Hi, we've got our first growers signed up for remote crop advice, and I need robots in their greenhouses this season. An adviser sits miles away and has to drive a wheeled camera robot down the tomato rows, stop, and look closely at leaves and fruit. We'll build ten a year. I'd like to stay near €9,000 each. A small machine and sheet-metal shop will make it; there's no money for moulds or dies, and two people put it together with hand tools.

The aisles leave 700 mm of width and the doors 1.9 m of height when it's parked. Floors are concrete, with ramps up to 5%. It should do 0.4 m/s and weigh no more than 30 kg. The lens has to work anywhere from 1.15 to 1.75 m up, look all the way round, tilt from 15° below level to 80° above, and zoom 10 times. Run it on 24 V, about 50 W on average, for 5 hours a charge, with a battery that growers can swap without tools. The sites have private 5G. Expect 35 °C, sun, damp air and drips.

People work in those aisles. They need an emergency stop at hand height, and it mustn't roll off on a ramp once that's pressed. A hand caught under the camera as it comes down mustn't feel more than 50 N. Someone squeezing past may push the raised camera sideways with 30 N, and that mustn't tip it over. If it dies in a row, they have to be able to push it out, so allow half an hour for that. Growers will judge us by how it looks, so it should look finished.

# The design

**1. What loads it**

My mass tally is frame 10, posts and lift 7, wheels 8, castors 0.6, camera and carriage 2.8, battery 2.6 and electronics 3: about 34 kg, or 334 N. That is over the 30 kg target, even in aluminium.

- Ramp: 334 × 0.05 = 17 N, plus about 10 N of rolling drag, so 27 N.
- Kerb: the whole weight on one drive wheel, 340 N, with 100 N sideways where the tyre meets the floor.
- Push on the camera: limited by tipping, see 3.

**2. Two driven wheels and two castors**

Steered wheels would need room to swing. Two driven wheels turn the robot on the spot, with twin-wheel castors of 75 mm at the other end. The tyres are 300 × 50 mm. The hubs end 317 mm from the centre line, so the robot is 634 mm wide.

The frame is slotted 25 mm aluminium profile, 550 × 400 × 225 mm. A welded frame would need a jig and straightening; profile needs a saw, a tap and hand tools, which suits ten a year and the price. There is no suspension.

**3. A fixed mast, with the lens carried high**

A telescopic mast would park lower, but adds a second slide and its play. The door allows 1.9 m, so a single mast will do. It ends at 1,695 mm with its cap. The lens stands 303 mm above its shelf, and the shelf travels 920 mm, which puts the lens between 1,030 and 1,950 mm.

I put the centre of mass about 190 mm from the front of the box, where the support is about 206 mm wide on each side. With the lens at the top, a sideways push tips the robot at 334 × 0.206 / 1.95 = 35 N. At the bottom it takes 67 N, so I size the carriage for 70 N.

**4. A lift that can't press on a hand**

A belt would drop the camera without a brake. A Tr10 × 2 screw has a lead angle of 4°, below the friction angle of about 6° for greased bronze, so it holds by itself. At 600 rpm it lifts at 20 mm/s. Raising 150 N takes about 0.15 N m at a cautious 32% efficiency; the NEMA 17 motor is set to give 0.2. The carriage weighs 28 N.

A nut fixed to the carriage would drive it down with the motor's full force. Here the carriage only rests on the nut. If it meets a hand, the nut drops away and idles, and the hand bears 28 N.

The mast is a 60 × 40 × 4 mm tube with a miniature rail inside. A 3 mm fin passes a 4 mm slot, too narrow for a finger. With 70 N sideways on the ball, the fin bends at its root: 70 × 132 / (102 × 3² / 6) = 60 MPa, and the push's height adds about 26 MPa. That is well within 6061-T6. Two runners 48 mm apart carry the camera's overhang: 28 × 160 / 48 = 93 N each.

**5. Geared hubs with brakes inside**

The ramp asks 27 × 0.15 / 2 = 2.0 N m of each wheel. The motor gives 0.6 N m, so direct drive fails. One planetary stage driving through its ring gives 3:1, or 1.8 N m, and fails too. Two stages sharing a ring of 63 teeth, with suns and planets of 21, give 15:1. Geared bicycle hubs usually have a freewheel, so they can't reverse or hold on a ramp.

The driver's current limit holds each wheel to 8 N m, so that a hard start with the camera lowered doesn't lift the castors. At 190°/s the robot does 0.5 m/s.

A spring-applied brake of 0.5 N m on each rotor gives 7.5 N m at the wheel: 100 N for both, against 17 N on the ramp.

A 6202 and a 6804 bearing, 139 mm apart, carry the wheel. With the kerb's side force, the 6804 takes (340 × 86.5 + 100 × 150) / 139 = 320 N. The stress in the 5 mm steel bracket averages about 158 MPa just above the axle, two thirds of yield, so it needs a load test. Steel suns run on acetal planets, and a sealed wall keeps gear grease off motor and brake.

**6. Turning and tilting the camera**

- Pan: 4:1 from a NEMA 8 stepper gives 0.06 N m. About 1 kg at 50 mm radius, brought to 180°/s in 0.3 s, needs 0.026. A slip ring allows endless turning; a cable loop would need an end stop.
- Tilt: 5:1 gives 0.075 N m. The 0.18 kg zoom block sits 8 mm forward and needs 0.014. That offset also takes up the gear's play, except near straight up. The range is 20° below level to straight up.
- Zoom: a bought 12× block.

The shells are printed nylon, as moulds are ruled out. An O-ring seals the ball's seam, and a fan inside spreads the heat to its wall.

**7. Power, stop and pushing**

A 24 V, 15 Ah pack holds 360 Wh: 7.2 hours at 50 W. It slides up out of its dock once an index plunger is pulled.

The stop's head is 1,042 mm up, beside the mast. It opens a contactor and stops the lift; the brakes' own supply goes too, so they close. A selector switch lifts them from a standby battery: 0.6 Ah / 0.45 A = 1.3 hours of pushing.

The box is open on top for cooling and access. The price is exposure to drips, so the control board sits under a hood, and the floor has drain slots.

**8. Cables**

The 5.5 mm camera cable hangs in a loop of 45 mm radius, 8 diameters, in a folded guide beside the mast. Motor leads leave through the hollow axles.

**9. Making**

- Frame: sawn profile with tapped cores.
- Brackets, floor, shelf: laser-cut sheet, bent where needed.
- Three panels: laser-cut black acrylic, glossy without paint. The switch panel is aluminium, to carry the switches.
- Wheels, hub shells, lift blocks, pan housing and spindle: turned or milled 6061. Axles, gear carriers and rotor cans are steel.
- Gears: hobbed; the ring is broached, which needs one special tool.
- Camera shells and yoke: printed PA12; the yoke's seats are bored afterwards.
- Bought: tyres, castors, bearings, motor and brake parts, rail, lead screw, zoom block, battery and dock, 5G router, computer, drivers and switches.

**10. Assembly and service**

1. Lower frame, legs and floor; then electronics and upper frame.
2. Switch panel, before the wheel blocks it.
3. Castors; hubs built outward along their axles, with shims picked for each.
4. Posts, and the mast with its lift already inside.
5. Stop station, camera, acrylic panels, dock and battery.

The rail's runners are oiled through a hole in the mast that a screw shuts. The camera lifts off and unplugs at its shelf.

**11. Check**

- Width 700 mm: met, 634.
- Parked height 1.9 m: met, 1,695 mm.
- Lens height: met, 1,030 to 1,950 mm.
- View all round: missed while the lens is below the mast's top, as the mast hides at least 27° behind the camera. Panning itself is endless. The fixed driving camera looks the other way, so a second one must watch for people there; may the lens miss plants until the robot rolls on?
- Tilt and zoom: met, −20° to 90° and 12×.
- 0.4 m/s and 5% ramp: met by calculation, 0.5 m/s and 8 N m against 2.0.
- 30 kg: missed, about 34. There's no cheap cure, and a lighter robot tips sooner: would 34 do?
- 24 V, 5 hours: met at 50 W; the average draw is to be tested.
- Battery swap without tools: met.
- Private 5G: met with a bought router; reception to be tested.
- Stop at hand height, holding on the ramp: met, 1,042 mm and 100 N against 17, but not with the brakes' selector left on. It must become a switch at hand height, held while pushing, that closes them when let go.
- Hand under the camera: met, about 28 N. Going up, the lift can push with up to 250 N. Its motor's current must drop until a hand above the camera feels less than 50 N, even if the lift gets slower; whether it still raises the carriage when the grease is stiff is to be tested.
- 30 N sideways: 35 N by estimate, to be tested. A push toward the front of the box tips it at about 30 N. A mast 190 mm shorter must stop the lens at 1,760 mm, and the axles must move 40 mm forward, on longer brackets that the load test in 5 must cover. Either push then takes about 334 × 0.202 / 1.76 = 38 N on the level. On a 5% ramp, with the centre of mass some 0.47 m up, it's 334 × (0.202 − 0.05 × 0.47) / 1.76 = 34 N, so the test belongs there. The model that follows has none of this list's changes yet, and every one of them holds up its release.
- Pushing for half an hour: met, 1.3 hours.
- 35 °C and sun: to be tested. I estimate 60 °C air inside the ball in full sun, so it shouldn't be parked there in a hotter house.
- Damp and drips: to be tested, as the box is open. It must get a raised roof, with a flap through which growers still reach the battery's plunger, and in plastic so that the router's aerial isn't screened; 2 mm adds 0.5 kg, which the shorter mast saves.
- Finished look: served by glossy panels and painted shells.
- €9,000: not costed. Profile, sheet, printed shells and bought electronics serve it; the hubs, with their many turned parts, work against it.

Other weak spots: without suspension, a drive wheel may lose grip on uneven floor; and the slot leaves the mast soft in twist, so picture shake needs testing with the camera raised.

design.py (build123d, millimetres) builds the pieces and their assembly, and ends with product, the parts list, where each made piece names the folder of its shop programs. Its other words: bodies: what moves as one, the first standing still; joins: how the copies of a body hold; joints: a tree, each at 0 in the pose drawn; stops: copies that meet at the end of a range; couples: gears, screws, belts and cables; rolls: how it runs on the floor; cables: drawn only; order: each copy with the way it comes from, and how far; show: about six seconds of the product at work; along: threaded on before the wire is fixed; yearly: how many are made in a year; spec: the ratings, loads, sizes and flows of such a product; drives: what moves each axis; tools: tool points with their payload. Part 1 of 5:

FILE: design.py
"""Greenhouse crop monitoring robot: a cart on two hub motors, with a pan-tilt-zoom camera on a powered mast.

x runs from the front of the box to the castors, y across, z up from the floor.
"""

import math
from functools import cache

from build123d import *


# ---- Fasteners and fits
PITCH = {2: 0.4, 2.5: 0.45, 3: 0.5, 4: 0.7, 5: 0.8}  # ISO metric coarse
CLEAR = {2: 2.4, 2.5: 2.9, 3: 3.4, 4: 4.5, 5: 5.5}  # ISO 273 medium
CAP_HEAD = {2: 3.8, 2.5: 4.5, 3: 5.5, 4: 7, 5: 8.5}  # ISO 4762
BUTTON_HEAD = {3: 5.7, 4: 7.6, 5: 9.5}  # ISO 7380
COUNTERBORE = {3: 6, 4: 8, 5: 10}  # for cap screws
COUNTERSINK = {3: 6.8, 4: 9}  # ISO 10642
BLIND, SHORT_THREAD = {3: 8, 4: 9, 5: 10}, 7  # depths of blind threads
BEARINGS = {"6202": (15, 35, 11), "6801": (12, 21, 5), "6804": (20, 32, 7), "688": (8, 16, 5), "686": (6, 13, 5), "626": (6, 19, 6)}
CIRCLIPS = {15: (14.3, 1, 3.6), 20: (19, 1.2, 4)}  # DIN 471: groove, thickness, lug
BORE_CIRCLIP = (37, 1.5, 5.4)  # DIN 472 for a bore of 35: groove, thickness, lug
LARGE_WASHER = (5.3, 15, 1)  # ISO 7093 M5
TIGHT, RING_TIGHT = 0.04, 0.09  # press fits, on the shaft
SEAT, PIN_SEAT = 0.01, 0.02  # under size: seats of outer rings (M7), and reamed holes for bought pins and shafts
PLAY = 0.04  # spigots, off the shaft
PILOT_PLAY = 0.02  # over size: bored seats for the pilots of bought motors
LEAD_IN = 0.5

# ---- Slotted profile, 25 series with slot 6 for M5
P = 25
SLOT_W, SLOT_LIP, SLOT_ROOM, SLOT_KNEE, SLOT_DEEP, SLOT_FLOOR = 6.2, 2, 13.8, 4.5, 7.5, 7.8
CORE_D, CORNER_VOID, CORNER_VOID_AT, PROFILE_EDGE = 4.2, 3.5, 9.7, 1.5
CORE_TAP, KEY_HOLE = 14, 4.5  # tapped core, and the hole for the key that turns its screw
HEAD_WELL = 9  # a screw that crosses a bar is sunk to the slot's floor, so that its head bears on the core and not on the lips
BRACKET_LEG, BRACKET_W, BRACKET_T, BRACKET_HOLE = 28, 20, 4, 17
END_CAP_T = 3

# ---- Box
BOX_L, BOX_W, BOX_H, BOX_Z = 550, 400, 225, 210
BOX_TOP = BOX_Z + BOX_H
SIDE_Y, REAR_X, LOW_Z, TOP_Z = (BOX_W - P) / 2, BOX_L - P / 2, BOX_Z + P / 2, BOX_TOP - P / 2  # middles of the outer bars
UPRIGHT_X, MEMBER_X = 206.5, 296.5  # the two cross members
PANEL_T, PANEL_SCREWS = 3, (44, 71)  # screws from a corner
PANEL_HOLE, SWITCH_PANEL_T = 6.5, 1.5  # acrylic needs room to grow; the far panel is metal, to carry the switches
FLOOR_T = 2
FLOOR_Z = BOX_Z + P + FLOOR_T
FLOOR_SCREWS = [(x, s * SIDE_Y) for x in (130, 300, 470) for s in (-1, 1)]
GROMMET_HOLE, GROMMET_BORE, GROMMET_OD = 20, 15, 25
GROMMETS = [(60, -135), (60, 135), (205, 140)]  # left motor, right motor, battery
VENTS, VENT_SIZE = [(31, 0)] + [(x, 20) for x in (182, 200, 345, 359)] + [(x, -42) for x in (412, 517)], (8, 130)  # between the units: air comes in and water runs out
SWITCH_HOLE, SWITCH_Z, RELEASE_X, CONTROL_DEEP = 22.3, 345, 215, 47  # a 22 mm panel control in the far panel
SWITCH_KEY = (1.8, 3.2)  # IEC 60947-5-1 notch against turning
MAIN_X, MAIN_BODY, MAIN_BASE, MAIN_STAGE, MAIN_STAGES, MAIN_ON = 292, 58, 22, 12.8, 2, 60  # the 32 A cam switch, with 20 free at each side for its terminals
MAIN_PLATE, MAIN_PLATE_T, MAIN_GRIP, MAIN_PITCH, MAIN_HOLE, MAIN_SHAFT, MAIN_KNOB = 64, 6, 3.5, 48, 12, 8, 38  # its front plate, on four M4

# ---- Posts and front shelf
POST_Y, UPRIGHT_TOP, SHELF_TOP, SHELF_X0, REAR_POST_TOP = 47.5, 1097, 795, -50, 893
SHELF_Z = SHELF_TOP - P / 2
TEE_W, TEE_L, TEE_T, TEE_HOLES, TEE_STEM = 46, 75, 3, 24, 50

# ---- Emergency stop at hand height beside the mast, in sight from both ends of the aisle
STOP_X, STOP_Y, STOP_Z = 235, 110, 950
STOP_BOX, STOP_BASE_H, STOP_BOX_H, STOP_WALL, STOP_SCREWS, STOP_TRAVEL = 68, 27, 53, 2.5, [(-20, 27), (20, -27)], 5
STOP_BRACKET_T, STOP_BRACKET_H, STOP_BRACKET_SCREWS = 3, 70, (18, 58)  # its screws count down from the top
SIGNAL_CABLE, STOP_CLIP_Z = 5.5, (540, 860)  # its lead runs down the far upright

# ---- Its cable gland, M16 x 1.5, in the box's tapped entry
CABLE_GLAND_D = 16  # entry thread, major diameter
CABLE_GLAND_TL = 8  # length of the entry thread, from the hexagon
CABLE_GLAND_RING = 1  # sealing ring under the hexagon, squeezed
CABLE_GLAND_S = 19  # spanner size of body and dome nut
CABLE_GLAND_H = 23  # height above the panel, tightened
CABLE_GLAND_HEX = 5.5  # top of the body's hexagon above the panel
CABLE_GLAND_NECK = 16.1  # neck inside the dome nut
CABLE_GLAND_SEAL = 13.2  # outside of the seal
CABLE_GLAND_CMAX = 10  # thickest cable

# ---- Castors
BEAM_L, BEAM_Z, LEG_Y = 358, 102, 90
CASTOR_X, CASTOR_Y, CASTOR_PLATE_T, CASTOR_PLATE_L, CASTOR_PLATE_W = 494, 131, 6, 90, 68
CASTOR_D, CASTOR_W, CASTOR_TREAD, CASTOR_H, CASTOR_TRAIL, CASTOR_TOP, CASTOR_HOLES = 75, 62, 21.5, 96, 26, 60, 46
CASTOR_CAP_D, CASTOR_CAP_H, CASTOR_CAP_STEM = 9, 1.5, (4, 3)  # the bright cap in each wheel

# ---- Drive wheel; along the hub, sizes count outward from the axle bracket
AXLE_X, AXLE_Y, TYRE_D, TYRE_W, TYRE_BLOCKS = 15, 150, 300, 50, 36
AXLE_Z = TYRE_D / 2
WHEEL_MID, RIM_D, RIM_W, RIM_SEAT, RIM_BORE, RIM_LIP = 103, 210, 36, 198, 190, 3
SPOKES, SPOKE_W, SPOKE_T, SPOKE_RIB, SPOKE_FLARE, SPOKE_ROOT, SPOKE_ANGLE = 5, 14, 10, 4, 24, 6, 15
HUB_D, HUB_NOSE_D, HUB_STEP, HUB_END, HUB_CAP_D = 88, 72, 152, 165, 32
HUB_BORE, HUB_PCD, WHEEL_BORE, WHEEL_HUB_W, SPIGOT_L = 72, 80, 68.5, 16, 2
SHELL_WAIST, SHELL_END = 84, 15  # the shell is bored out between its tapped ends
WHEEL_IN, WHEEL_OUT = WHEEL_MID - WHEEL_HUB_W / 2, WHEEL_MID + WHEEL_HUB_W / 2
COVER_BOSS_D, COVER_Z, COVER_FLANGE, SHELL_Z, COVER_END, COVER_SCREWS = 46, 2, 8, 13, 27, 6
AXLE_THREAD, AXLE_STUB, COLLAR_D, COLLAR_L, SHOULDER = 14, 26, 25, 11, 20  # M14 x 1.5
AXLE_SEAT_D, AXLE_FLATS, AXLE_SEAT_L, AXLE_RELIEF = 22, 15, 4.5, 3  # the flatted seat in the bracket: 45 MPa at full torque
AXLE_BORE, AXLE_SLOT, STATOR_FLAT, CARRIER_FLATS = 7, (36, 56), 6.5, 10  # the fixed carrier sits on a square: 45 MPa at full torque
AXLE_SQUARE = CARRIER_FLATS - 0.1  # the milled square slides into the broached one, and the end screw clamps it
HUB_LEADS, POTTING_L = ((3, 0, -1.6), (1.6, -1.7, 1.4), (2, 1.7, 1.3)), 12  # phases, brake, Hall board: diameter and place in the bore
SEAL_D, SEAL_W, SEAL_BACK = 35, 7, 30  # shaft seals 25 x 35 x 7, and the bore behind each
BRAKE_D, BRAKE_Z, BRAKE_FACE, BRAKE_END, BRAKE_SPIGOT = 58, 22, 40, 46, 30
ARMATURE_T, BRAKE_DISC_T, BRAKE_GAP, BRAKE_LUGS, BRAKE_LUG_W = 2, 2, 0.15, 3, 8  # the gap is set inside the brake by its maker
STATOR_D, STACK_Z, STACK_END, WINDING, STATOR_SLOTS, POLES, AIR_GAP = 54, 61, 91, 5, 12, 14, 0.5
SHIM_T = 1  # DIN 988 shims, each picked from 0.5 to 1.5 for its own hub, and drawn at the middle size
STATOR_CLIP_Z = STACK_END + SHIM_T
CAN_D, CAN_BORE, CAN_SEAT, CAN_Z, CAN_END, ROTOR_HUB_Z, DISC_Z, ROTOR_END = 66, 60, 61, 41, 102, 95, 98, 112
MAGNET_Z, WALL_Z = 56, 103  # a sealed wall in the wheel keeps the gears' grease from motor and brake
HALL_Z, HALL_R, HALL_INNER, HALL_SPAN, HALL_POST_R, HALL_POST_ANGLE, HALL_EAR = 52, 29, 18, 76, 14, 58, 3.5
PCB_T = 1.6
SUN_TEETH, RING_TEETH, RING_TIP, GEAR_W, PLANET_W, SUN_SPIGOT, SUN_BORE, BACKLASH = 21, 63, 61.4, 12.5, 12.5, 17, 14, 0.1  # module 1
SUN_BUSH_L, SUN_BUSH_IN = 10, 2  # the second sun's wrapped bush lies under the teeth, clear of the pressed spigot
SUN_JOURNAL_D = BEARINGS["6801"][0] - 0.06  # beyond the rotor's bearings the axle is turned down for that bush
PLANET_R, PIN_D, PIN_L, CARRIER_D, CARRIER_T, GEAR_FLOAT = 21, 6, 18, 56, 6, 0.1
CARRIER_HOLE, CARRIER_HOLE_R = 13, 19  # between the pins: they save weight, and let the grease through
GEAR_GAP = SHIM_T + GEAR_FLOAT
CARRIER_Z = ROTOR_END + GEAR_W + GEAR_GAP
FIXED_Z = CARRIER_Z + CARRIER_T + GEAR_W + GEAR_GAP
RING_Z = WHEEL_OUT + SPIGOT_L
NOSE_END = HUB_STEP + BEARINGS["6804"][2]
AXLE_END = NOSE_END - 0.5  # so that the end screw clamps the fixed carrier
HUB_RATIO = RING_TEETH // SUN_TEETH * (RING_TEETH // SUN_TEETH + 2)
AXLE_BRACKET_T, AXLE_BRACKET_L, AXLE_BRACKET_BEND, AXLE_BRACKET_END = 5, 100, 6, 22
AXLE_BRACKET_HOLES = [(P / 2, 169), (40, SIDE_Y), (65, SIDE_Y), (90, SIDE_Y)]

# ---- Battery
BATTERY_X0, BATTERY_X1, BATTERY_W, BATTERY_Z, BATTERY_TOP = -105, -12, 100, 157, 378
HANDLE_X, HANDLE_Z, HANDLE_T, BATTERY_COVER_AT = -30, 390, 7, (-47, 269)
CRADLE_T, CRADLE_W, CRADLE_Z, CRADLE_REACH, CRADLE_SCREW_Y, CRADLE_CABLE_Z, GLAND_HOLE = 3, 92, 146, 92, 38, 180, 20
CRADLE_SLEEVE = (5.3, 10, 4)  # the cradle stands on the frame, and its sleeves pass the acrylic freely
DOCK_X = -CRADLE_SLEEVE[2] - CRADLE_T
BLADES, BLADE_SIZE = [(-55, y) for y in (-10, 10)], (12, 1.5, 18)  # plus and minus
DOCK_SCREWS = [(x, y) for x in (-30, -80) for y in (-22, 22)]
DOCK_BACK_SCREWS = [(y, z) for y in (-10, 10) for z in (240, 325)]  # through the cradle's back into the dock's dovetail
LATCH_Z, LATCH_D, LATCH_PITCH, LATCH_THREAD, LATCH_PIN, LATCH_TRAVEL, LATCH_GAP, LATCH_ROOM = 368, 10, 1, 17, 5, 5, 0.5, 24  # an index plunger locks the pack down

# ---- Mast and lift
MAST_X, MAST_D, MAST_W, MAST_WALL, MAST_TOP = 235, 40, 60, 4, 1691  # stock tube 60 x 40 x 4
MAST_SLOT = 4  # ISO 13857: no finger enters
MAST_FRONT, OIL_HOLE = MAST_X + MAST_D, (249, 1135)  # the runners are oiled through a hole that a screw shuts
BASE_T, BASE_L, BASE_W, BASE_EAR_Y, BASE_CABLE = 2, 78, 92, 39, (1, 12)
BASE_TAB_W, BASE_TAB_H, BASE_SCREW_Y, BASE_SCREW_UP = 40, 18, 12, 11  # a tab stands up inside the mast
MAST_Z = BOX_TOP + BASE_T
FOOT_X, FOOT_TOP, FOOT_KNEE, FOOT_T, FOOT_BEND = 307, 621, 590, 1.5, 1.5
MAST_PLATE_Z, MAST_PLATE_H, MAST_SCREWS = (652, 1053), 55, (20, 17)
MAST_PLATE_RELIEF = 28  # between the two feet of its pad
MAST_PLATE_T = MAST_X - UPRIGHT_X - P / 2
SCREW_X, SCREW_D, LEAD, JOURNAL_D = 261, 10, 2, 6  # lead screw Tr10 x 2; both ends lie inside its root
TOP_JOURNAL_D, SCREW_ROOT, TOP_FLOAT = JOURNAL_D - 0.03, 7.5, 1  # the journal slides in the top bearing, as screw and mast grow apart by 0.3 with the heat
NUT_D, NUT_L, NUT_FLANGE, NUT_FLANGE_D, NUT_FLATS, NUT_GROOVE = 14, 16, 4, 18, 15, 2  # the carriage only rests on the nut, whose flats lie in a shallow groove
RAIL_Z, RAIL_L, RAIL_PITCH, RAIL_H, RUNNER_L, RUNNER_HOLES, RUNNER_APART = 640, 1035, 100, 13, 45.4, 20, 48  # miniature rail 12, tapped M4 from below
RAIL_SCREW_Z = [RAIL_Z + RAIL_L / 2 + k * RAIL_PITCH for k in range(-5, 6)]
LIFT_Z, LIFT_DOWN, LIFT_UP = 925, 220, 700  # middle of the carriage, and its travel
BLOCK_L, BLOCK_W, BLOCK_T, FIN_W, FIN_L, RIB_W, RIB_H, RIB_SCREWS = 104, 28, 18, 3, 6, 12, 7, (-38, 0, 38)  # a thin fin passes the slot
BLOCK_X = MAST_X + MAST_WALL + RAIL_H
RIB_X = BLOCK_X + BLOCK_T + FIN_L + RIB_H
TABLE_X, TABLE_T, TABLE_W, TABLE_H, TABLE_SCREWS = MAST_FRONT + 3, 14, 60, 114, (21, 40)
SHELF_PLATE_T, SHELF_PLATE_W, SHELF_PLATE_H = 12, 80, 112
SHELF_PLATE_WINDOW, SHELF_PLATE_WINDOW_Z = (24, 28, 6), 35  # above and below the shelf: width, height, corner
MOTOR_Z, MOTOR_BLOCK_H, MOTOR_BLOCK_L, MOTOR_BLOCK_W, COUPLING_D, COUPLING_L, COUPLING_Z = 545, 55, 44, 45, 19, 25, 557
BLOCK_SCREWS = [(s * 7, z) for s in (-1, 1) for z in (554, 583)]  # through the mast's back into the motor block
SET_SCREWS, SET_SCREW_L = ((COUPLING_Z + 5, 2), (COUPLING_Z + 20, 2.5)), 5  # height, and the flat that each bears on
RETAINERS = [(0, s * 12) for s in (-1, 1)]  # two screws hold the thrust bearings down by their outer rings
THRUST_BOSS_D, SPACER, DRAIN = 32, (6.1, 9, 6), (6, 4)  # the bearings lie in a raised boss, and a groove drains the coupling's room
SLINGER_D, SLINGER_WALL, SLINGER_T, SLINGER_SKIRT, SLINGER_RECESS = 38, 1.5, 3, 3, 20  # it sheds water from the screw outside that boss
FOOT_SCREWS = [(266, 550), (266, 585)]  # the cover's, into the mast's sides
TOP_CAP_T, TOP_PLUG, TOP_SCREW_X = 4, 14, 247
HOME_Z, HOME_SCREWS, HOME_LEAD_Y = 660, 16, 24.2

# ---- The camera's cable, on the far side of the mast
CLIP_BORE, CLIP_W, CLIP_BAND, CLIP_LINER, CLIP_EAR, CLIP_END, CLIP_T = 5, 12, 0.8, 1.5, 11.5, 17.5, 1.8  # rubber-lined P-clips, 0.5 tight on the cable
CLIP_RISE = CLIP_BAND + CLIP_LINER + CLIP_BORE / 2
CLIP_Z, CLIP_SCREW_X, PLATE_CLIP_UP, TRAY_CLIP_X = (720, 950, 1120), 263, 45, 318  # on the mast, the shelf plate and the shelf
LOOP_R, LOOP_Z, LOOP_CLIP_Z = 45, 620, 985  # the travel loop rolls at 8 diameters: its radius, the middle of its bend, its fixed end
LOOP_MOVING_Y = SHELF_PLATE_W / 2 + CLIP_RISE
LOOP_FIXED_Y = LOOP_MOVING_Y + 2 * LOOP_R
GUIDE_T, GUIDE_Z, GUIDE_FLANGE_Z, GUIDE_TOP, GUIDE_FLANGE, GUIDE_W, GUIDE_DEEP, GUIDE_LIP = 1.5, 455, 700, 997, 30, 114, 20, 13  # the trough that the loop hangs in

# ---- Camera; heights count from the top of its shelf
CAMERA_X, CAMERA_Z = 402, 947
TRAY_X, TRAY_L, TRAY_W, TRAY_H, TRAY_T, TRAY_SCREW_DOWN, TRAY_SCREW_Y = TABLE_X + TABLE_T + SHELF_PLATE_T, 188, 150, 32, 3, 20, (-28, 0, 28)
TRAY_BRACE_Y = TRAY_SCREW_Y[::2]  # brackets under the shelf
PEDESTAL_D, PEDESTAL_H, SHOULDER_D, SHOULDER_H, NECK_D, NECK_H, NECK_TOP = 145, 54, 86, 73, 52, 98, 118
BOWL_D, BOWL_H, BOWL_TOP, WAIST_D, WAIST_H, HOUSING_D, HOUSING_H = 94, 130, 142, 147, 160, 152, 236
COLLAR_OD, COLLAR_TOP, BALL_D, BALL_H = 140, 252, 145, 303
WALL, NECK_PCD, NECK_BORE, MOUTH_D, UPSTAND = 3, 34, 20, 124, 7
FOOT_PCD, FOOT_SEAT = 120, 55  # four screws sit in wells in the pedestal's shoulder
LOUVRE_H, LOUVRE_SIZE, LOUVRE_ANGLES = 134.5, (12, 2.5), (-105, -80, -55)  # slots in the housing's step
GUTTER_D, GUTTER_TOP = 82, 141  # a gutter behind the slots keeps spray out, and lets condensate run off
COUPLER_OUT, COUPLER_IN, RJ45 = 12, 22, (11.8, 8.2, 10)  # the camera's socket under the shelf
DECK_D, DECK_H, DECK_T, DECK_PCD = 121, 206, 3, 110
PAN_HOUSING_D, PAN_HOUSING_L, PAN_SPIGOT, PAN_PCD = 53, 26, 35, 45
SPINDLE_Z, SPINDLE_FLANGE_D, SPINDLE_FLANGE, PAN_GEAR_H = 183, 44, 213, 217
PAN_TEETH, TILT_TEETH, PINION_TEETH, PAN_GEAR_W, TILT_GEAR_W, PINION_W = 72, 90, 18, 6, 4, 6  # module 1
PINION_HUB_D, PINION_HUB_L, PINION_FLAT, PINION_SCREW_L, FINE_BACKLASH = 12, 5, 1.5, 4, 0.05  # a set screw bears on the motor shaft's flat
TILT_BACKLASH = 0.12  # off the teeth of the tilt gear, which runs in a nylon yoke
TILT_DOWN, TILT_UP, TILT_OVER = 20, 90, 3  # the working range, and the way on to each hard stop
PEG_AIM, PEG_HALF, PEG_R, LUG_SPAN = 55, 8, 18.5, 20  # pegs on the cradle meet lugs on the yoke
PAN_CENTRES, TILT_CENTRES = (PAN_TEETH + PINION_TEETH) / 2, (TILT_TEETH + PINION_TEETH) / 2
WELL_D, WELL_H, YOKE_T, YOKE_IN, YOKE_OUT, YOKE_W = 104, PAN_GEAR_H + PAN_GEAR_W, 4, 27, 33, 28
YOKE_H = WELL_H + WALL
ZOOM_W, ZOOM_H, ZOOM_L, LENS_D, LENS_OUT, ZOOM_TRAVEL, ZOOM_SCREWS = 40, 42, 62, 34, 11, 20, (28, 24)
ZOOM_SHIFT, ZOOM_SOCKET = 8, (-14, 0)  # the lens stands close to the window, and its weight takes up the tilt gear's play; the socket is at the back
CHEEK_T, STUB_D, STUB_FLAT, STUB_COLLAR, STUB_END = 5, 8 - 0.03, 3.3, 2, 41
E_CLIP = (6, 12, 0.7)  # DIN 6799: groove, outside, thickness
WINDOW_W, WINDOW_T, WINDOW_AIM, WINDOW_SPAN, LEDGE, LEDGE_END = 50, 2, 35, 73, 3, 1.3  # the lens sees 66 degrees across
SEAM_AIM, SEAM_LIP, SEAM_PLAY = 47, 4.6, 0.3  # the seam of the ball slants, so that the cap comes off with the whole window
O_RING, O_RING_SQUEEZE, O_RING_GROOVE = (135, 2), 0.4, 2.7
DESICCANT, DESICCANT_Y = (36, 18, 8), 33
FAN_AT, FAN_POST = (6, -42, 0), 8  # in the back of the ball: it blows over zoom block and tilt motor, and round the wall
FAN_SIDE, FAN_T, FAN_PITCH, FAN_BORE, FAN_HUB, FAN_STRUT, FAN_BLADES = 30, 10, 24, 27.6, 16, 1.8, 7
RING_PLATE_T, CAMERA_BOARD_D, BOARD_DROP, PROCESSOR_DROP, SLIP_RING_D, RING_SCREW_R, RING_ROTOR_L = 2, 92, 20, 10, 12.5, 10.5, 45
RING_PLATE_H = DECK_H - PAN_HOUSING_L - RING_PLATE_T
CAMERA_BOARD_H = RING_PLATE_H - BOARD_DROP - PCB_T
PROCESSOR_H = CAMERA_BOARD_H - PROCESSOR_DROP - PCB_T
CAMERA_PLUGS = {"pan": (0, 38), "home": (-27, -25), "ring": (22, -29), "host": (-37, 4)}
PAN_HOME_R, MAGNET_D, MAGNET_L, YOKE_SINK = 31, 4, 5, 1

# ---- Driving camera on the rear post
EYE_X, EYE_Z, EYE_SIZE, EYE_BRACKET_T, EYE_SCREW_Y, EYE_MARGIN = 572, 880, (22, 60, 28), 2, 8, 8
EYE_MOUNT = (12, 0.5, 6)  # S-mount M12 x 0.5, and its length
REPEATER_AT, REPEATER_LEAN = (REAR_X, -P / 2, 600), 22

# ---- Electrics in the bay: middle (x, y), size, and each socket's place (from the middle of the base) and facing
UNITS = {
    "Wheel driver": ((76, 0), (76, 220, 122), {"left": ((-16, -110, 70), (0, -1, 0)), "right": ((-16, 110, 70), (0, 1, 0)), "supply": ((18, 110, 95), (0, 1, 0)), "bus": ((18, -110, 95), (0, -1, 0)),
                                               "brakes": ((-16, 110, 112), (0, 1, 0))}),
    "Computer": ((144, 0), (52, 220, 120), {"serial": ((0, -110, 60), (0, -1, 0)), "usb": ((0, 110, 24), (0, 1, 0)), "supply": ((0, 110, 50), (0, 1, 0)), "lan": ((-12, 95, 120), (0, 0, 1))}),
    "Contactor": ((250, -8), (60, 48, 80), {"in": ((10, 24, 62), (0, 1, 0)), "out": ((-30, 0, 62), (-1, 0, 0)), "coil": ((0, -24, 15), (0, -1, 0)),
                                            "left": ((-14, -11, 80), (0, 0, 1)), "right": ((-14, 11, 80), (0, 0, 1)), "driver": ((14, -11, 80), (0, 0, 1)), "release": ((14, 11, 80), (0, 0, 1))}),
    "Fuse block": ((275, 95), (110, 56, 40), {"battery": ((-44, 12, 40), (0, 0, 1)), "switch": ((35, 14, 40), (0, 0, 1)), "drive": ((-15, -12, 40), (0, 0, 1)), "board": ((10, -28, 22), (0, -1, 0)), "converter": ((55, -12, 14), (1, 0, 0)), "injector": ((10, 14, 40), (0, 0, 1)),
                                              "standby": ((-18, 14, 40), (0, 0, 1))}),
    "Standby battery": ((275, 145), (100, 34, 40), {"charge": ((-18, 0, 40), (0, 0, 1)), "out": ((-35, -4, 40), (0, 0, 1))}),
    "Router": ((388, -26), (35, 188, 162), {"supply": ((0, 94, 60), (0, 1, 0)), "lan": ((0, 94, 135), (0, 1, 0))}),
    "Converter": ((463, -42), (90, 175, 162), {"in": ((-25, 87.5, 14), (0, 1, 0)), "computer": ((-25, 87.5, 36), (0, 1, 0)), "router": ((-25, 87.5, 60), (0, 1, 0)), "switch": ((25, 87.5, 60), (0, 1, 0))}),
    "Network switch": ((468, 112), (84, 34, 148), {"supply": ((20, -17, 60), (0, -1, 0)), "router": ((-42, -6, 135), (-1, 0, 0)), "computer": ((0, 0, 148), (0, 0, 1)), "injector": ((-25, 0, 148), (0, 0, 1))}),
    "Injector": ((368, 135), (40, 50, 145), {"supply": ((-20, -10, 75), (-1, 0, 0)), "lan": ((8, 0, 145), (0, 0, 1)), "camera": ((-20, -14, 128), (-1, 0, 0))}),
}
UNIT_SCREW_IN, SOCKET_H = 10, 4
CONTROL_AT, CONTROL_SIZE, CONTROL_HOLES, CONTROL_RISE = (260, -110), (120, 80), (110, 70), 10
CONTROL_PLUGS = {"supply": (42, 31), "stop": (27, 32), "coil": (-10, 32), "lift": (4, -32), "home": (-14, -32), "driver": (-53, -14), "computer": (-53, 8)}
HOOD_W, HOOD_L, HOOD_H, HOOD_T, HOOD_FLANGE = 132, 115, 51, 1.5, 16  # a roof over the control board, open at both ends
BAG_X, BAG_Y, STRAP_Z, STRAP_W = UPRIGHT_X - P / 2, 12, 600, 20
BAG_ROWS = [(440, 12, 16), (470, 19, 24), (525, 22, 28), (575, 17, 24), (600, 14, 22), (620, 14, 22), (670, 12, 20), (715, 5, 9)]  # height, half depth, half width

UP = (Align.CENTER, Align.CENTER, Align.MIN)
DOWN = (Align.CENTER, Align.CENTER, Align.MAX)


# ---- Sketches and features that many pieces share
def polar(r, angle):
    return r * math.cos(math.radians(angle)), r * math.sin(math.radians(angle))


def at(origin, up=(0, 0, 1), along=None):
    """A place with its z axis along `up` and its x axis along `along`."""
    return Location(Plane(origin=origin, x_dir=along, z_dir=up))


def outline(*corners, plane=Plane.XY):
    """A polygon; a corner (u, v, chamfer) or (u, v, 0, radius) is broken."""
    with BuildSketch(plane) as sketch:
        with BuildLine():
            Polyline(*[c[:2] for c in corners], close=True)
        make_face()
        for u, v, *edge in corners:
            if edge:
                vertex = sketch.vertices().sort_by_distance((u, v, 0))[0]
                chamfer(vertex, edge[0]) if edge[0] else fillet(vertex, edge[1])
    return sketch.sketch


def section(*corners):
    """Half the section of a round piece, from corners (diameter, z, ...)."""
    return outline(*[(d / 2, *rest) for d, *rest in corners], plane=Plane.XZ)


def tapped(d, depth):
    """A blind thread, and the tap drill's run on below it."""
    Hole(d / 2, depth)
    Hole((d - PITCH[d]) / 2, depth + 2 * PITCH[d])


def seat(d, depth):
    """A flat-bottomed bore with a lead-in."""
    CounterSinkHole(d / 2, d / 2 + LEAD_IN, depth, 90)


def involute(teeth, root, tip, thinner, steps=2):
    """For each tooth of module 1 and 20 degrees, the points of both flanks from root to tip."""
    base = teeth / 2 * math.cos(math.radians(20))
    unwound = lambda r: math.degrees(math.tan(a := math.acos(min(base / r, 1))) - a)
    half = lambda r: math.degrees((math.pi / 2 - thinner) / teeth) + unwound(teeth / 2) - unwound(r)
    start = max(root, base)
    radii = [root] * (root < base) + [start + (tip - start) * k / steps for k in range(steps + 1)]
    return [[[polar(r, 360 * n / teeth + side * half(r)) for r in radii] for side in (-1, 1)] for n in range(teeth)]


@cache
def gear(teeth, thinner=BACKLASH):
    """A spur gear with a tooth on +x."""
    root, tip = teeth / 2 - 1.25, teeth / 2 + 1
    flanks = involute(teeth, root, tip, thinner)
    edges = []
    for n, (rising, falling) in enumerate(flanks):
        edges += [Edge.make_three_point_arc(*flank[-3:]) for flank in (rising, falling)]
        edges += [Edge.make_line(*flank[:2]) for flank in (rising, falling) if len(flank) > 3]
        edges += [Edge.make_three_point_arc(rising[-1], polar(tip, 360 * n / teeth), falling[-1])]
        edges += [Edge.make_three_point_arc(falling[0], polar(root, 360 * (n + 0.5) / teeth), flanks[(n + 1) % teeth][0][0])]
    return Face(Wire(edges))


def ring_teeth():
    """The hole in the ring gear, as its broach cuts it."""
    return [p for rising, falling in involute(RING_TEETH, RING_TIP / 2, RING_TEETH / 2 + 1.25, -BACKLASH) for p in rising + falling[::-1]]


def flatted(d, above, below=None):
    """A circle with a flat `above` its centre, and perhaps one below."""
    below = below or d
    with BuildSketch() as sketch:
        Circle(d / 2)
        with Locations((0, (above - below) / 2)):
            Rectangle(2 * d, above + below, mode=Mode.INTERSECT)
    return sketch.sketch


def folded(points, thickness, radius, plane):
    """The section of bent sheet, from the corners of its middle line."""
    with BuildSketch(plane) as sketch:
        with BuildLine():
            FilletPolyline(*points, radius=radius + thickness / 2)
        trace(line_width=thickness)
    return sketch.sketch


# ---- Frame
@cache
def profile():
    with BuildSketch() as sketch:
        RectangleRounded(P, P, PROFILE_EDGE)
        half = [(P / 2, SLOT_W / 2), (P / 2 - SLOT_LIP, SLOT_W / 2), (P / 2 - SLOT_LIP, SLOT_ROOM / 2), (P / 2 - SLOT_KNEE, SLOT_ROOM / 2), (P / 2 - SLOT_DEEP, SLOT_FLOOR / 2)]
        with PolarLocations(0, 4):
            Polygon(*half, *[(u, -v) for u, v in half[::-1]], align=None, mode=Mode.SUBTRACT)
        Circle(CORE_D / 2, mode=Mode.SUBTRACT)
        with GridLocations(2 * CORNER_VOID_AT, 2 * CORNER_VOID_AT, 2, 2):
            Circle(CORNER_VOID / 2, mode=Mode.SUBTRACT)
    return sketch.sketch


# length, ends with a tapped core, and cross holes (height, the side that key or screw comes from, diameter)
BARS = {
    "Corner post": (BOX_H, (), [(z, way, KEY_HOLE) for z in (P / 2, BOX_H - P / 2) for way in ((1, 0, 0), (0, 1, 0))]),
    "Side rail": (BOX_L - 2 * P, (0, 1), []),
    "Cross rail": (BOX_W - 2 * P, (0, 1), []),
    "Leg rail": (BOX_W - 2 * P, (0, 1), [(BOX_W / 2 - P + s * LEG_Y, (1, 0, 0), CLEAR[5]) for s in (-1, 1)]),
    "Post rail": (BOX_W - 2 * P, (0, 1), [(BOX_W / 2 - P, (-1, 0, 0), CLEAR[5])]),
    "Leg": (BOX_Z - BEAM_Z - P, (0, 1), []),
    "Castor beam": (BEAM_L, (), [(BEAM_L / 2 + s * LEG_Y, (-1, 0, 0), CLEAR[5]) for s in (-1, 1)]),
    "Upright": (UPRIGHT_TOP - BOX_TOP, (), []),
    "Front post": (SHELF_TOP - P - BOX_TOP, (), []),
    "Shelf rail": (UPRIGHT_X - P / 2 - SHELF_X0, (), []),
    "Rear post": (REAR_POST_TOP - BOX_TOP, (0, 1), []),
}


def bar(name):
    length, ends, holes = BARS[name]
    with BuildPart() as piece:
        extrude(profile(), length)
        for end in ends:
            with Locations(at((0, 0, end * length), (0, 0, 2 * end - 1))):
                Hole(5 / 2, CORE_TAP)
        for z, way, d in holes:
            with Locations(at(Vector(0, 0, z) + Vector(way) * P / 2, way)):
                if d == KEY_HOLE:
                    Hole(d / 2)
                else:
                    CounterBoreHole(d / 2, HEAD_WELL / 2, SLOT_DEEP)
    return piece.part


def make_corner_post():
    return bar("Corner post")


def make_side_rail():
    return bar("Side rail")


def make_cross_rail():
    return bar("Cross rail")


def make_leg_rail():
    return bar("Leg rail")


def make_post_rail():
    return bar("Post rail")


def make_leg():
    return bar("Leg")


def make_castor_beam():
    return bar("Castor beam")


def make_upright():
    return bar("Upright")


def make_front_post():
    return bar("Front post")


def make_shelf_rail():
    return bar("Shelf rail")


def make_rear_post():
    return bar("Rear post")


# A side panel is held at two opposite corners; its holes are (x, height in the box).
SIDE_HOLES = {"post": [(P / 2, k) for k in PANEL_SCREWS] + [(REAR_X, BOX_H - k) for k in PANEL_SCREWS], "rail": [(k, P / 2) for k in PANEL_SCREWS] + [(BOX_L - k, BOX_H - P / 2) for k in PANEL_SCREWS]}
END_HOLES = [(s * SIDE_Y, z) for s in (-1, 1) for z in (PANEL_SCREWS[0], *[BOX_H - k for k in PANEL_SCREWS])]
CRADLE_HOLES = [(s * CRADLE_SCREW_Y, z) for s in (-1, 1) for z in (P / 2, BOX_H - P / 2)]


def panel(u0, u1, screws, controls=(), thickness=PANEL_T, openings=()):
    with BuildPart() as piece:
        with BuildSketch():
            with Locations(((u0 + u1) / 2, BOX_H / 2)):
                RectangleRounded(u1 - u0, BOX_H, 2)
            with Locations(*screws):
                Circle(PANEL_HOLE / 2, mode=Mode.SUBTRACT)
            for places, d in openings:
                with Locations(*places):
                    Circle(d / 2, mode=Mode.SUBTRACT)
            for x in controls:
                with Locations((x, SWITCH_Z - BOX_Z)):
                    Circle(SWITCH_HOLE / 2, mode=Mode.SUBTRACT)
                    Rectangle(SWITCH_KEY[1], SWITCH_HOLE / 2 + SWITCH_KEY[0], align=(Align.CENTER, Align.MIN), mode=Mode.SUBTRACT)
        extrude(amount=thickness)
    return piece.part


def make_side_panel():
    return panel(0, BOX_L + PANEL_T, SIDE_HOLES["post"] + SIDE_HOLES["rail"])


def make_switch_panel():
    main = Pos(MAIN_X, SWITCH_Z - BOX_Z)
    openings = [([main], MAIN_HOLE), ([main * place for place in GridLocations(MAIN_PITCH, MAIN_PITCH, 2, 2)], CLEAR[4])]
    return panel(0, BOX_L + PANEL_T, SIDE_HOLES["post"] + SIDE_HOLES["rail"], (RELEASE_X,), SWITCH_PANEL_T, openings)


def make_front_panel():
    return panel(-BOX_W / 2, BOX_W / 2, END_HOLES, openings=[(CRADLE_HOLES, CRADLE_SLEEVE[1] + 2), ([(0, LATCH_Z - BOX_Z)], LATCH_ROOM)])


def make_rear_panel():
    return panel(-BOX_W / 2, BOX_W / 2, END_HOLES)


def unit_feet(name):
    """The tapped holes under a cased unit: two, across its diagonal."""
    length, width, _ = UNITS[name][1]
    return [(s * (length / 2 - UNIT_SCREW_IN), s * (width / 2 - UNIT_SCREW_IN)) for s in (-1, 1)]


LEGS = [(REAR_X, s * LEG_Y) for s in (-1, 1)]  # a key reaches their screws through the floor
UNIT_SCREWS = [(UNITS[name][0][0] + x, UNITS[name][0][1] + y) for name in UNITS for x, y in unit_feet(name)]
CONTROL_POSTS = [(CONTROL_AT[0] + a * CONTROL_HOLES[0] / 2, CONTROL_AT[1] + b * CONTROL_HOLES[1] / 2) for a in (-1, 1) for b in (-1, 1)]
HOOD_HOLES = [(a * (HOOD_W + HOOD_FLANGE + HOOD_T) / 2, b * (HOOD_L / 2 - 12)) for a in (-1, 1) for b in (-1, 1)]
HOOD_SCREWS = [(CONTROL_AT[0] + x, CONTROL_AT[1] + y) for x, y in HOOD_HOLES]


def make_floor():
    with BuildPart() as floor:
        with BuildSketch() as flat:
            with Locations((BOX_L / 2, 0)):
                Rectangle(BOX_L - 1, BOX_W - 1)
                with GridLocations(BOX_L, BOX_W, 2, 2):  # room for the corner posts
                    Rectangle(2 * P + 2, 2 * P + 2, mode=Mode.SUBTRACT)
            fillet(flat.vertices(), 2)
            for places, d in ((FLOOR_SCREWS + LEGS, CLEAR[5]), (UNIT_SCREWS, CLEAR[4]), (CONTROL_POSTS + HOOD_SCREWS, CLEAR[3]), (GROMMETS, GROMMET_HOLE)):
                with Locations(*places):
                    Circle(d / 2, mode=Mode.SUBTRACT)
            with Locations(*VENTS):
                SlotOverall(*VENT_SIZE[::-1], rotation=90, mode=Mode.SUBTRACT)
        extrude(amount=FLOOR_T)
    return floor.part


def make_board_hood():
    t = HOOD_T
    half = [(HOOD_W / 2, HOOD_H - t / 2), (HOOD_W / 2, t / 2), (HOOD_W / 2 + HOOD_FLANGE, t / 2)]
    with BuildPart() as hood:
        extrude(folded([(-u, v) for u, v in half[::-1]] + half, t, t, Plane.XZ), HOOD_L / 2, both=True)
        with Locations(*HOOD_HOLES):
            Hole(CLEAR[3] / 2)
    return hood.part


TEE_POINTS = [(-TEE_HOLES / 2, 0), (TEE_HOLES / 2, 0), (0, -TEE_STEM)]


def make_joining_plate():
    half = [(TEE_W / 2, P / 2, 0, 3), (TEE_W / 2, -P / 2, 0, 3), (P / 2, -P - 5, 0, 10), (P / 2, P / 2 - TEE_L, 0, 3)]
    with BuildPart() as plate:
        extrude(outline(*[(-u, *rest) for u, *rest in half], *half[::-1]), TEE_T)
        with Locations(*TEE_POINTS):
            Hole(CLEAR[5] / 2)
    return plate.part


def make_castor_plate():
    with BuildPart() as plate:
        with BuildSketch():
            with Locations((BOX_L - CASTOR_X - CASTOR_PLATE_L / 2, 0)):
                RectangleRounded(CASTOR_PLATE_L, CASTOR_PLATE_W, 8)
            with GridLocations(CASTOR_HOLES, CASTOR_HOLES, 2, 2):
                Circle(CLEAR[5] / 2, mode=Mode.SUBTRACT)
            with Locations(*[(REAR_X - CASTOR_X, s * CASTOR_HOLES / 2) for s in (-1, 1)]):
                Circle(CLEAR[5] / 2, mode=Mode.SUBTRACT)
        extrude(amount=CASTOR_PLATE_T)
    return plate.part


def axle_web():
    """The hanging leg of an axle bracket, about the axle."""
    top, square = BOX_Z - AXLE_Z, BOX_Z - AXLE_Z - 6 * AXLE_BRACKET_T
    x0, x1, r = -AXLE_X, AXLE_BRACKET_L - AXLE_X, AXLE_BRACKET_END
    return outline((x0, top), (x0, -r, 0, 10), (r, -r, 0, 20), (x1, square, 0, 10), (x1, top))


def axle_hole():
    return flatted(AXLE_SEAT_D + 0.3, AXLE_FLATS / 2 + 0.1, AXLE_FLATS / 2 + 0.1).rotate(Axis.Z, 90)


def make_left_axle_bracket():
    t, top, reach = AXLE_BRACKET_T, BOX_Z - AXLE_Z, BOX_W / 2 - AXLE_Y
    with BuildPart() as bracket:
        bent = folded([(t / 2, -AXLE_BRACKET_END), (t / 2, top - t / 2), (-reach, top - t / 2)], t, AXLE_BRACKET_BEND, Plane.YZ.offset(-AXLE_X))
        extrude(bent, AXLE_BRACKET_L, dir=(1, 0, 0))
        extrude(Plane.XZ * axle_web(), reach, both=True, mode=Mode.INTERSECT)
        extrude(Plane.XZ * axle_hole(), t, both=True, mode=Mode.SUBTRACT)
        with Locations(*[(x - AXLE_X, AXLE_Y - y, top) for x, y in AXLE_BRACKET_HOLES]):
            Hole(CLEAR[5] / 2, t)
    return bracket.part


def make_right_axle_bracket():
    with BuildPart() as bracket:
        add(make_left_axle_bracket())
        mirror(about=Plane.XZ, mode=Mode.REPLACE)
    return bracket.part


def make_battery_cradle():
    t, back = CRADLE_T, DOCK_X + CRADLE_T / 2
    with BuildPart() as cradle:
        extrude(folded([(back, BOX_TOP), (back, CRADLE_Z + t / 2), (-CRADLE_REACH, CRADLE_Z + t / 2)], t, t, Plane.XZ), CRADLE_W / 2, both=True)
        with Locations(*[at((back, y, BOX_Z + z), (1, 0, 0)) for y, z in CRADLE_HOLES]):
            Hole(CLEAR[5] / 2)
        with Locations(*[at((DOCK_X + t, y, z), (1, 0, 0)) for y, z in DOCK_BACK_SCREWS]):
            CounterSinkHole(CLEAR[4] / 2, COUNTERSINK[4] / 2, t, 90)
        with Locations(at((back, 0, LATCH_Z), (1, 0, 0))):
            Hole(LATCH_D / 2)
        with Locations(at((back, 0, CRADLE_CABLE_Z), (1, 0, 0))):
            Hole(GLAND_HOLE / 2)  # for the dock's cable gland
        with Locations(*[(x, y, CRADLE_Z + t) for x, y in DOCK_SCREWS]):
            Hole(CLEAR[4] / 2, t)
    return cradle.part


STOP_WEB_X, STOP_WEB_Y = UPRIGHT_X - P / 2, POST_Y + P / 2


def stop_web():
    """The web behind the far upright, as (x, height over the flange's top); it is notched where the flange's bend ends."""
    knee, near, far = -2 * STOP_BRACKET_T, STOP_X - STOP_BOX / 2, STOP_X + STOP_BOX / 2
    return outline((STOP_WEB_X, knee - 3, 0, 3), (STOP_WEB_X, -STOP_BRACKET_H, 0, 3), (STOP_WEB_X + P, -STOP_BRACKET_H, 0, 10), (far, -STOP_BRACKET_H / 2, 0, 5), (far, knee), (near, knee), (near, knee - 3))


def make_stop_bracket():
    t = STOP_BRACKET_T
    with BuildPart() as bracket:
        extrude(Plane.XZ.offset(-STOP_WEB_Y) * stop_web(), t, dir=(0, 1, 0))
        extrude(folded([(STOP_WEB_Y + t / 2, -3 * t), (STOP_WEB_Y + t / 2, -t / 2), (STOP_Y + STOP_BOX / 2, -t / 2)], t, t, Plane.YZ.offset(STOP_X)), STOP_BOX / 2, both=True)
        with Locations(*[at((UPRIGHT_X, STOP_WEB_Y, -z), (0, 1, 0)) for z in STOP_BRACKET_SCREWS]):
            Hole(CLEAR[5] / 2)
        with Locations(*[(STOP_X + x, STOP_Y + y) for x, y in STOP_SCREWS]):
            Hole(CLEAR[4] / 2, t)
    return bracket.part


def make_eye_bracket():
    t, reach, drop = EYE_BRACKET_T, EYE_X - REAR_X, REAR_POST_TOP - EYE_Z
    with BuildPart() as bracket:
        extrude(folded([(-P / 2, t / 2), (reach - t / 2, t / 2), (reach - t / 2, -drop - EYE_MARGIN)], t, t, Plane.XZ), P / 2, both=True)
        Hole(CLEAR[5] / 2)
        with Locations(*[at((reach, s * EYE_SCREW_Y, -drop), (1, 0, 0)) for s in (-1, 1)]):
            Hole(CLEAR[3] / 2, t)
    return bracket.part


# ---- Drive wheel and hub motor, inside; z is the axle, outward from the bracket
def spoke_windows():
    """The five windows between the spokes, and the five that fork them."""
    with BuildSketch() as between:
        Circle(RIM_BORE / 2 - 1)
        Circle(HUB_D / 2 + 2, mode=Mode.SUBTRACT)
        with PolarLocations(RIM_BORE / 4, SPOKES):
            Rectangle(RIM_BORE / 2, SPOKE_W, mode=Mode.SUBTRACT)
        corners = between.vertices().group_by(lambda v: round(math.hypot(v.X, v.Y)))
        fillet(corners[-1], SPOKE_FLARE)
        fillet(between.vertices().group_by(lambda v: round(math.hypot(v.X, v.Y)))[0], SPOKE_ROOT)
    with BuildSketch() as forks:
        Circle(RIM_BORE / 2 - 1)
        Circle(HUB_D / 2 + 12, mode=Mode.SUBTRACT)
        add(offset(between.sketch, SPOKE_RIB, mode=Mode.PRIVATE), mode=Mode.SUBTRACT)
        fillet(forks.vertices().filter_by(lambda v: not HUB_D / 2 + 12.1 < math.hypot(v.X, v.Y) < RIM_BORE / 2 - 1.1), 2.6)
    return between.sketch, forks.sketch


def wheel_centre():
    """From the motor's side outward: room for the rotor, the wall with its seal's seat, and the face that the inner planets run on."""
    spigot, wall, face = WHEEL_HUB_W / 2 + SPIGOT_L, WALL_Z - WHEEL_MID, ROTOR_END - WHEEL_MID
    seal = face - SEAL_W - LEAD_IN
    return [(WHEEL_BORE, -spigot), (WHEEL_BORE, wall), (SEAL_BACK, wall), (SEAL_BACK, seal), (SEAL_D, seal), (SEAL_D, face, LEAD_IN), (WHEEL_BORE, face), (WHEEL_BORE, spigot)]


def wheel_section():
    half = [(HUB_BORE - PLAY, WHEEL_HUB_W / 2 + SPIGOT_L, LEAD_IN), (HUB_BORE - PLAY, WHEEL_HUB_W / 2), (HUB_D, WHEEL_HUB_W / 2, LEAD_IN), (HUB_D, SPOKE_T / 2),
            (RIM_BORE, SPOKE_T / 2), (RIM_BORE, WHEEL_HUB_W / 2 + SPIGOT_L), (RIM_BORE + 6, RIM_W / 2, 0, 1), (RIM_D, RIM_W / 2, 0, 1), (RIM_D, RIM_W / 2 - RIM_LIP), (RIM_SEAT, RIM_W / 2 - RIM_LIP)]
    return section(*wheel_centre(), *half, *[(d, -z, *edge) for d, z, *edge in half[::-1]])


def make_wheel():
    with BuildPart() as wheel:
        revolve(wheel_section(), Axis.Z)
        for windows in spoke_windows():
            extrude(windows, RIM_W, both=True, mode=Mode.SUBTRACT)
        with PolarLocations(HUB_PCD / 2, SPOKES):
            Hole(CLEAR[4] / 2)
    return wheel.part

def axle_section():
    d, (groove, clip, _), (rotor, _, w) = BEARINGS["6202"][0], CIRCLIPS[15], BEARINGS["6801"]
    thread_end, neck, seat_end = -AXLE_SEAT_L - AXLE_RELIEF, AXLE_THREAD - 2.2, ROTOR_HUB_Z + 2 * w
    return section((AXLE_BORE, -AXLE_STUB), (AXLE_THREAD, -AXLE_STUB, 1), (AXLE_THREAD, thread_end), (neck, thread_end), (neck, -AXLE_SEAT_L), (AXLE_SEAT_D, -AXLE_SEAT_L, 0.3), (AXLE_SEAT_D, 0), (COLLAR_D, 0),
                   (COLLAR_D, COLLAR_L - 2, 1), (SHOULDER, COLLAR_L - 2), (SHOULDER, COLLAR_L), (d, COLLAR_L),
                   (d, STATOR_CLIP_Z), (groove, STATOR_CLIP_Z), (groove, STATOR_CLIP_Z + clip + 0.1), (d, STATOR_CLIP_Z + clip + 0.1), (d, ROTOR_HUB_Z, 0.3), (rotor, ROTOR_HUB_Z),
                   (rotor, seat_end), (SUN_JOURNAL_D, seat_end + LEAD_IN), (SUN_JOURNAL_D, AXLE_END, LEAD_IN), (0, AXLE_END), (0, AXLE_SLOT[1]), (AXLE_BORE, AXLE_SLOT[1]))


AXLE_TAP = 11


def make_axle():
    with BuildPart() as axle:
        revolve(axle_section(), Axis.Z)
        for z0, z1, across, count in ((-AXLE_SEAT_L, 0, AXLE_FLATS, 2), (FIXED_Z, AXLE_END, AXLE_SQUARE, 4)):  # flats that take the torque
            with Locations((0, 0, z0)), PolarLocations(across / 2 + 2, count):
                Box(4, COLLAR_D, z1 - z0, align=UP, mode=Mode.SUBTRACT)
        with Locations((0, 0, AXLE_END)):
            tapped(5, AXLE_TAP)
        with Locations((0, STATOR_FLAT + 2, BRAKE_Z + 2)):  # flat for brake and stator
            Box(COLLAR_D, 4, ROTOR_HUB_Z - BRAKE_Z - 2, align=UP, mode=Mode.SUBTRACT)
        with BuildSketch(Plane.XZ):  # the leads come out here
            with Locations((0, sum(AXLE_SLOT) / 2)):
                SlotOverall(AXLE_SLOT[1] - AXLE_SLOT[0], AXLE_BORE - 1, rotation=90)
        extrude(amount=-COLLAR_D, mode=Mode.SUBTRACT)
    return axle.part


COVER_GROOVE = [COLLAR_L + BEARINGS["6202"][2] + k for k in (0, BORE_CIRCLIP[1] + 0.1)]


def side_cover_section():
    """The 6202 lies between a shoulder and a circlip, and alone places the wheel along its axle."""
    od, groove = BEARINGS["6202"][1] - SEAT, BORE_CIRCLIP[0]
    return section((SEAL_D, COVER_Z, LEAD_IN), (COVER_BOSS_D, COVER_Z, 1), (COVER_BOSS_D, COVER_FLANGE), (HUB_D, COVER_FLANGE, 1), (HUB_D, SHELL_Z), (HUB_BORE - PLAY, SHELL_Z), (HUB_BORE - PLAY, SHELL_Z + SPIGOT_L, LEAD_IN),
                   (COVER_BOSS_D, SHELL_Z + SPIGOT_L), (COVER_BOSS_D, COVER_END, LEAD_IN), (od, COVER_END, LEAD_IN), (od, COVER_GROOVE[1]), (groove, COVER_GROOVE[1]), (groove, COVER_GROOVE[0]), (od, COVER_GROOVE[0]),
                   (od, COLLAR_L), (SEAL_BACK, COLLAR_L), (SEAL_BACK, COVER_Z + SEAL_W), (SEAL_D, COVER_Z + SEAL_W))


def make_side_cover():
    with BuildPart() as cover:
        revolve(side_cover_section(), Axis.Z)
        with PolarLocations(HUB_PCD / 2, COVER_SCREWS):
            Hole(CLEAR[4] / 2)
    return cover.part


def motor_shell_section():
    return section((HUB_BORE, SHELL_Z, LEAD_IN), (HUB_D, SHELL_Z, LEAD_IN), (HUB_D, WHEEL_IN, LEAD_IN), (HUB_BORE, WHEEL_IN, LEAD_IN),
                   (HUB_BORE, WHEEL_IN - SHELL_END), (SHELL_WAIST, WHEEL_IN - SHELL_END), (SHELL_WAIST, SHELL_Z + SHELL_END), (HUB_BORE, SHELL_Z + SHELL_END))


SHELL_TAP = 10


def make_motor_shell():
    with BuildPart() as shell:
        revolve(motor_shell_section(), Axis.Z)
        with Locations(*[at((*polar(HUB_PCD / 2, 360 * k / COVER_SCREWS), SHELL_Z), (0, 0, -1)) for k in range(COVER_SCREWS)]):
            tapped(4, SHELL_TAP)
        with Locations((0, 0, WHEEL_IN)), PolarLocations(HUB_PCD / 2, SPOKES):
            tapped(4, SHELL_TAP)
    return shell.part


CAP_BORE, CAP_HOLLOW = 28, 22


def gear_housing_section():
    od = BEARINGS["6804"][1] - SEAT
    return section((HUB_BORE, WHEEL_OUT, LEAD_IN), (HUB_D, WHEEL_OUT, LEAD_IN), (HUB_D, HUB_STEP, LEAD_IN), (HUB_NOSE_D, HUB_STEP), (HUB_NOSE_D, HUB_END, 0, 5), (CAP_BORE, HUB_END, LEAD_IN), (CAP_BORE, NOSE_END),
                   (od, NOSE_END), (od, HUB_STEP, LEAD_IN), (CARRIER_D + 6, HUB_STEP), (CARRIER_D + 6, FIXED_Z), (HUB_BORE, FIXED_Z))


def make_gear_housing():
    with BuildPart() as housing:
        revolve(gear_housing_section(), Axis.Z)
        with Locations((0, 0, HUB_STEP)), PolarLocations(HUB_PCD / 2, SPOKES):
            Hole(CLEAR[4] / 2)
    return housing.part


def hub_cap_section():
    return section((0, 0), (CAP_HOLLOW, 0), (CAP_HOLLOW, -4), (CAP_BORE + TIGHT, -4, LEAD_IN), (CAP_BORE + TIGHT, 0), (HUB_CAP_D, 0), (HUB_CAP_D, 2, 0, 1.5), (0, 2))


def make_hub_cap():
    with BuildPart() as cap:
        revolve(hub_cap_section(), Axis.Z)
    return cap.part


def rotor_can_section():
    return section((CAN_BORE, CAN_Z, 0.3), (CAN_D, CAN_Z, 0.3), (CAN_D, CAN_END, LEAD_IN), (CAN_SEAT, CAN_END, 0.3), (CAN_SEAT, DISC_Z), (CAN_BORE, DISC_Z))


def make_rotor_can():
    with BuildPart() as can:
        revolve(rotor_can_section(), Axis.Z)
        with Locations((0, 0, CAN_Z)), PolarLocations(CAN_BORE / 2, BRAKE_LUGS):  # the brake disc's lugs float in these slots
            Box(2 * (CAN_D - CAN_BORE), BRAKE_LUG_W, BRAKE_END - CAN_Z, align=UP, mode=Mode.SUBTRACT)
    return can.part


def rotor_disc_section():
    """The seal in the wheel runs on the outer end of its hub."""
    _, od, w = BEARINGS["6801"]
    seat = ROTOR_HUB_Z + 2 * w
    return section((od - SEAT, ROTOR_HUB_Z, LEAD_IN), (COLLAR_D + 2, ROTOR_HUB_Z, LEAD_IN), (COLLAR_D + 2, DISC_Z), (CAN_SEAT - PLAY, DISC_Z, 0.3), (CAN_SEAT - PLAY, CAN_END, 0.3), (COLLAR_D, CAN_END),
                   (COLLAR_D, ROTOR_END, 1), (SUN_SPIGOT, ROTOR_END, LEAD_IN), (SUN_SPIGOT, seat), (od - SEAT, seat))


def make_rotor_disc():
    with BuildPart() as disc:
        revolve(rotor_disc_section(), Axis.Z)
    return disc.part


def sun_section():
    """The spigot is knurled."""
    return section((SUN_BORE, -CARRIER_T), (SUN_SPIGOT + TIGHT, -CARRIER_T, LEAD_IN), (SUN_SPIGOT + TIGHT, 0), (SUN_TEETH + 2, 0), (SUN_TEETH + 2, GEAR_W), (SUN_BORE, GEAR_W, LEAD_IN))


def make_sun_gear():
    with BuildPart() as sun:
        extrude(gear(SUN_TEETH), GEAR_W, both=True)
        revolve(sun_section(), Axis.Z, mode=Mode.INTERSECT)
    return sun.part


def make_planet_gear():
    with BuildPart() as planet:
        extrude(gear(SUN_TEETH), PLANET_W)
        Hole((PIN_D + 0.1) / 2)
    return planet.part


def ring_section(bore):
    """The ends of the teeth that meet the planets first are chamfered."""
    outside, length = HUB_BORE + RING_TIGHT, FIXED_Z - RING_Z
    return section((bore, 0, 1.1), (outside, 0, LEAD_IN), (outside, length, LEAD_IN), (bore, length))


RING_PILOT = RING_TIP - 0.2


def make_ring_gear():
    with BuildPart() as ring:
        revolve(ring_section(RING_PILOT), Axis.Z)
        extrude(outline(*ring_teeth()), FIXED_Z - RING_Z, dir=(0, 0, 1), mode=Mode.SUBTRACT)
    return ring.part


def planet_carrier_section():
    return section((SUN_SPIGOT, 0), (CARRIER_D, 0, LEAD_IN), (CARRIER_D, CARRIER_T, LEAD_IN), (SUN_SPIGOT, CARRIER_T, LEAD_IN))


def make_planet_carrier():
    with BuildPart() as carrier:
        revolve(planet_carrier_section(), Axis.Z)
        with PolarLocations(PLANET_R, 3):
            Hole((PIN_D - PIN_SEAT) / 2)
        with PolarLocations(CARRIER_HOLE_R, 3, 60):
            Hole(CARRIER_HOLE / 2)
    return carrier.part


def fixed_carrier_section():
    """The outer wheel bearing floats on its nose."""
    bore, nose, length = CARRIER_FLATS - 0.5, BEARINGS["6804"][0], NOSE_END - FIXED_Z
    return section((bore, 0), (CARRIER_D, 0, LEAD_IN), (CARRIER_D, CARRIER_T, LEAD_IN), (nose, CARRIER_T), (nose, length, LEAD_IN), (bore, length))


def make_fixed_carrier():
    with BuildPart() as carrier:
        revolve(fixed_carrier_section(), Axis.Z)
        Box(CARRIER_FLATS, CARRIER_FLATS, NOSE_END - FIXED_Z, align=UP, mode=Mode.SUBTRACT)
        with PolarLocations(PLANET_R, 3):
            Hole((PIN_D - PIN_SEAT) / 2)
        with PolarLocations(CARRIER_HOLE_R, 3, 60):
            Hole(CARRIER_HOLE / 2)
    return carrier.part


HALL_POSTS = [polar(HALL_POST_R, 90 + s * HALL_POST_ANGLE) for s in (-1, 1)]


def make_hall_board():
    with BuildPart() as board:
        with BuildSketch() as flat:
            Circle(HALL_R)
            Circle(HALL_INNER, mode=Mode.SUBTRACT)
            Polygon((0, 0), *[polar(2 * HALL_R, 90 + a) for a in (-HALL_SPAN, 0, HALL_SPAN)], align=None, mode=Mode.INTERSECT)
            for s in (-1, 1):  # ears for the stator's posts
                with Locations(Location(polar(HALL_POST_R + 3, 90 + s * HALL_POST_ANGLE), 90 + s * HALL_POST_ANGLE)):
                    SlotCenterToCenter(6, 2 * HALL_EAR)
            fillet(flat.vertices().filter_by(lambda v: abs(math.hypot(v.X, v.Y) - HALL_INNER) < 0.01), 0.8)
            with Locations(*HALL_POSTS):
                Circle(2.7 / 2, mode=Mode.SUBTRACT)
        extrude(amount=PCB_T)
    return board.part


# ---- Mast and lift, inside; x and y count from the lead screw
MAST_IN_X, MAST_IN_D, MAST_IN_W, MAST_EDGE = MAST_X + MAST_WALL, MAST_D - 2 * MAST_WALL, MAST_W - 2 * MAST_WALL, 2
NUT_SEAT = NUT_GROOVE - BLOCK_L / 2  # floor of the groove in the nut block, where its fin ends too
SLOT_Z = LIFT_Z + NUT_SEAT - LIFT_DOWN + math.sqrt(MAST_SLOT**2 - FIN_W**2) / 2  # middle of the slot's round end, which is the lower stop
OPENING_W, OPENING_H, OPENING_CORNER = MAST_IN_W - 2, FOOT_TOP - MAST_Z - 6, 3.5
TOP_SCREW_Z = MAST_TOP - TOP_PLUG / 2
MAST_PLATE_SCREWS = [(a * MAST_SCREWS[0], z + b * MAST_SCREWS[1]) for z in MAST_PLATE_Z for a in (-1, 1) for b in (-1, 1)]
HOME_SCREW_Z = [HOME_Z + s * HOME_SCREWS / 2 for s in (-1, 1)]
BACK_SINKS = [(0, z) for z in RAIL_SCREW_Z] + BLOCK_SCREWS
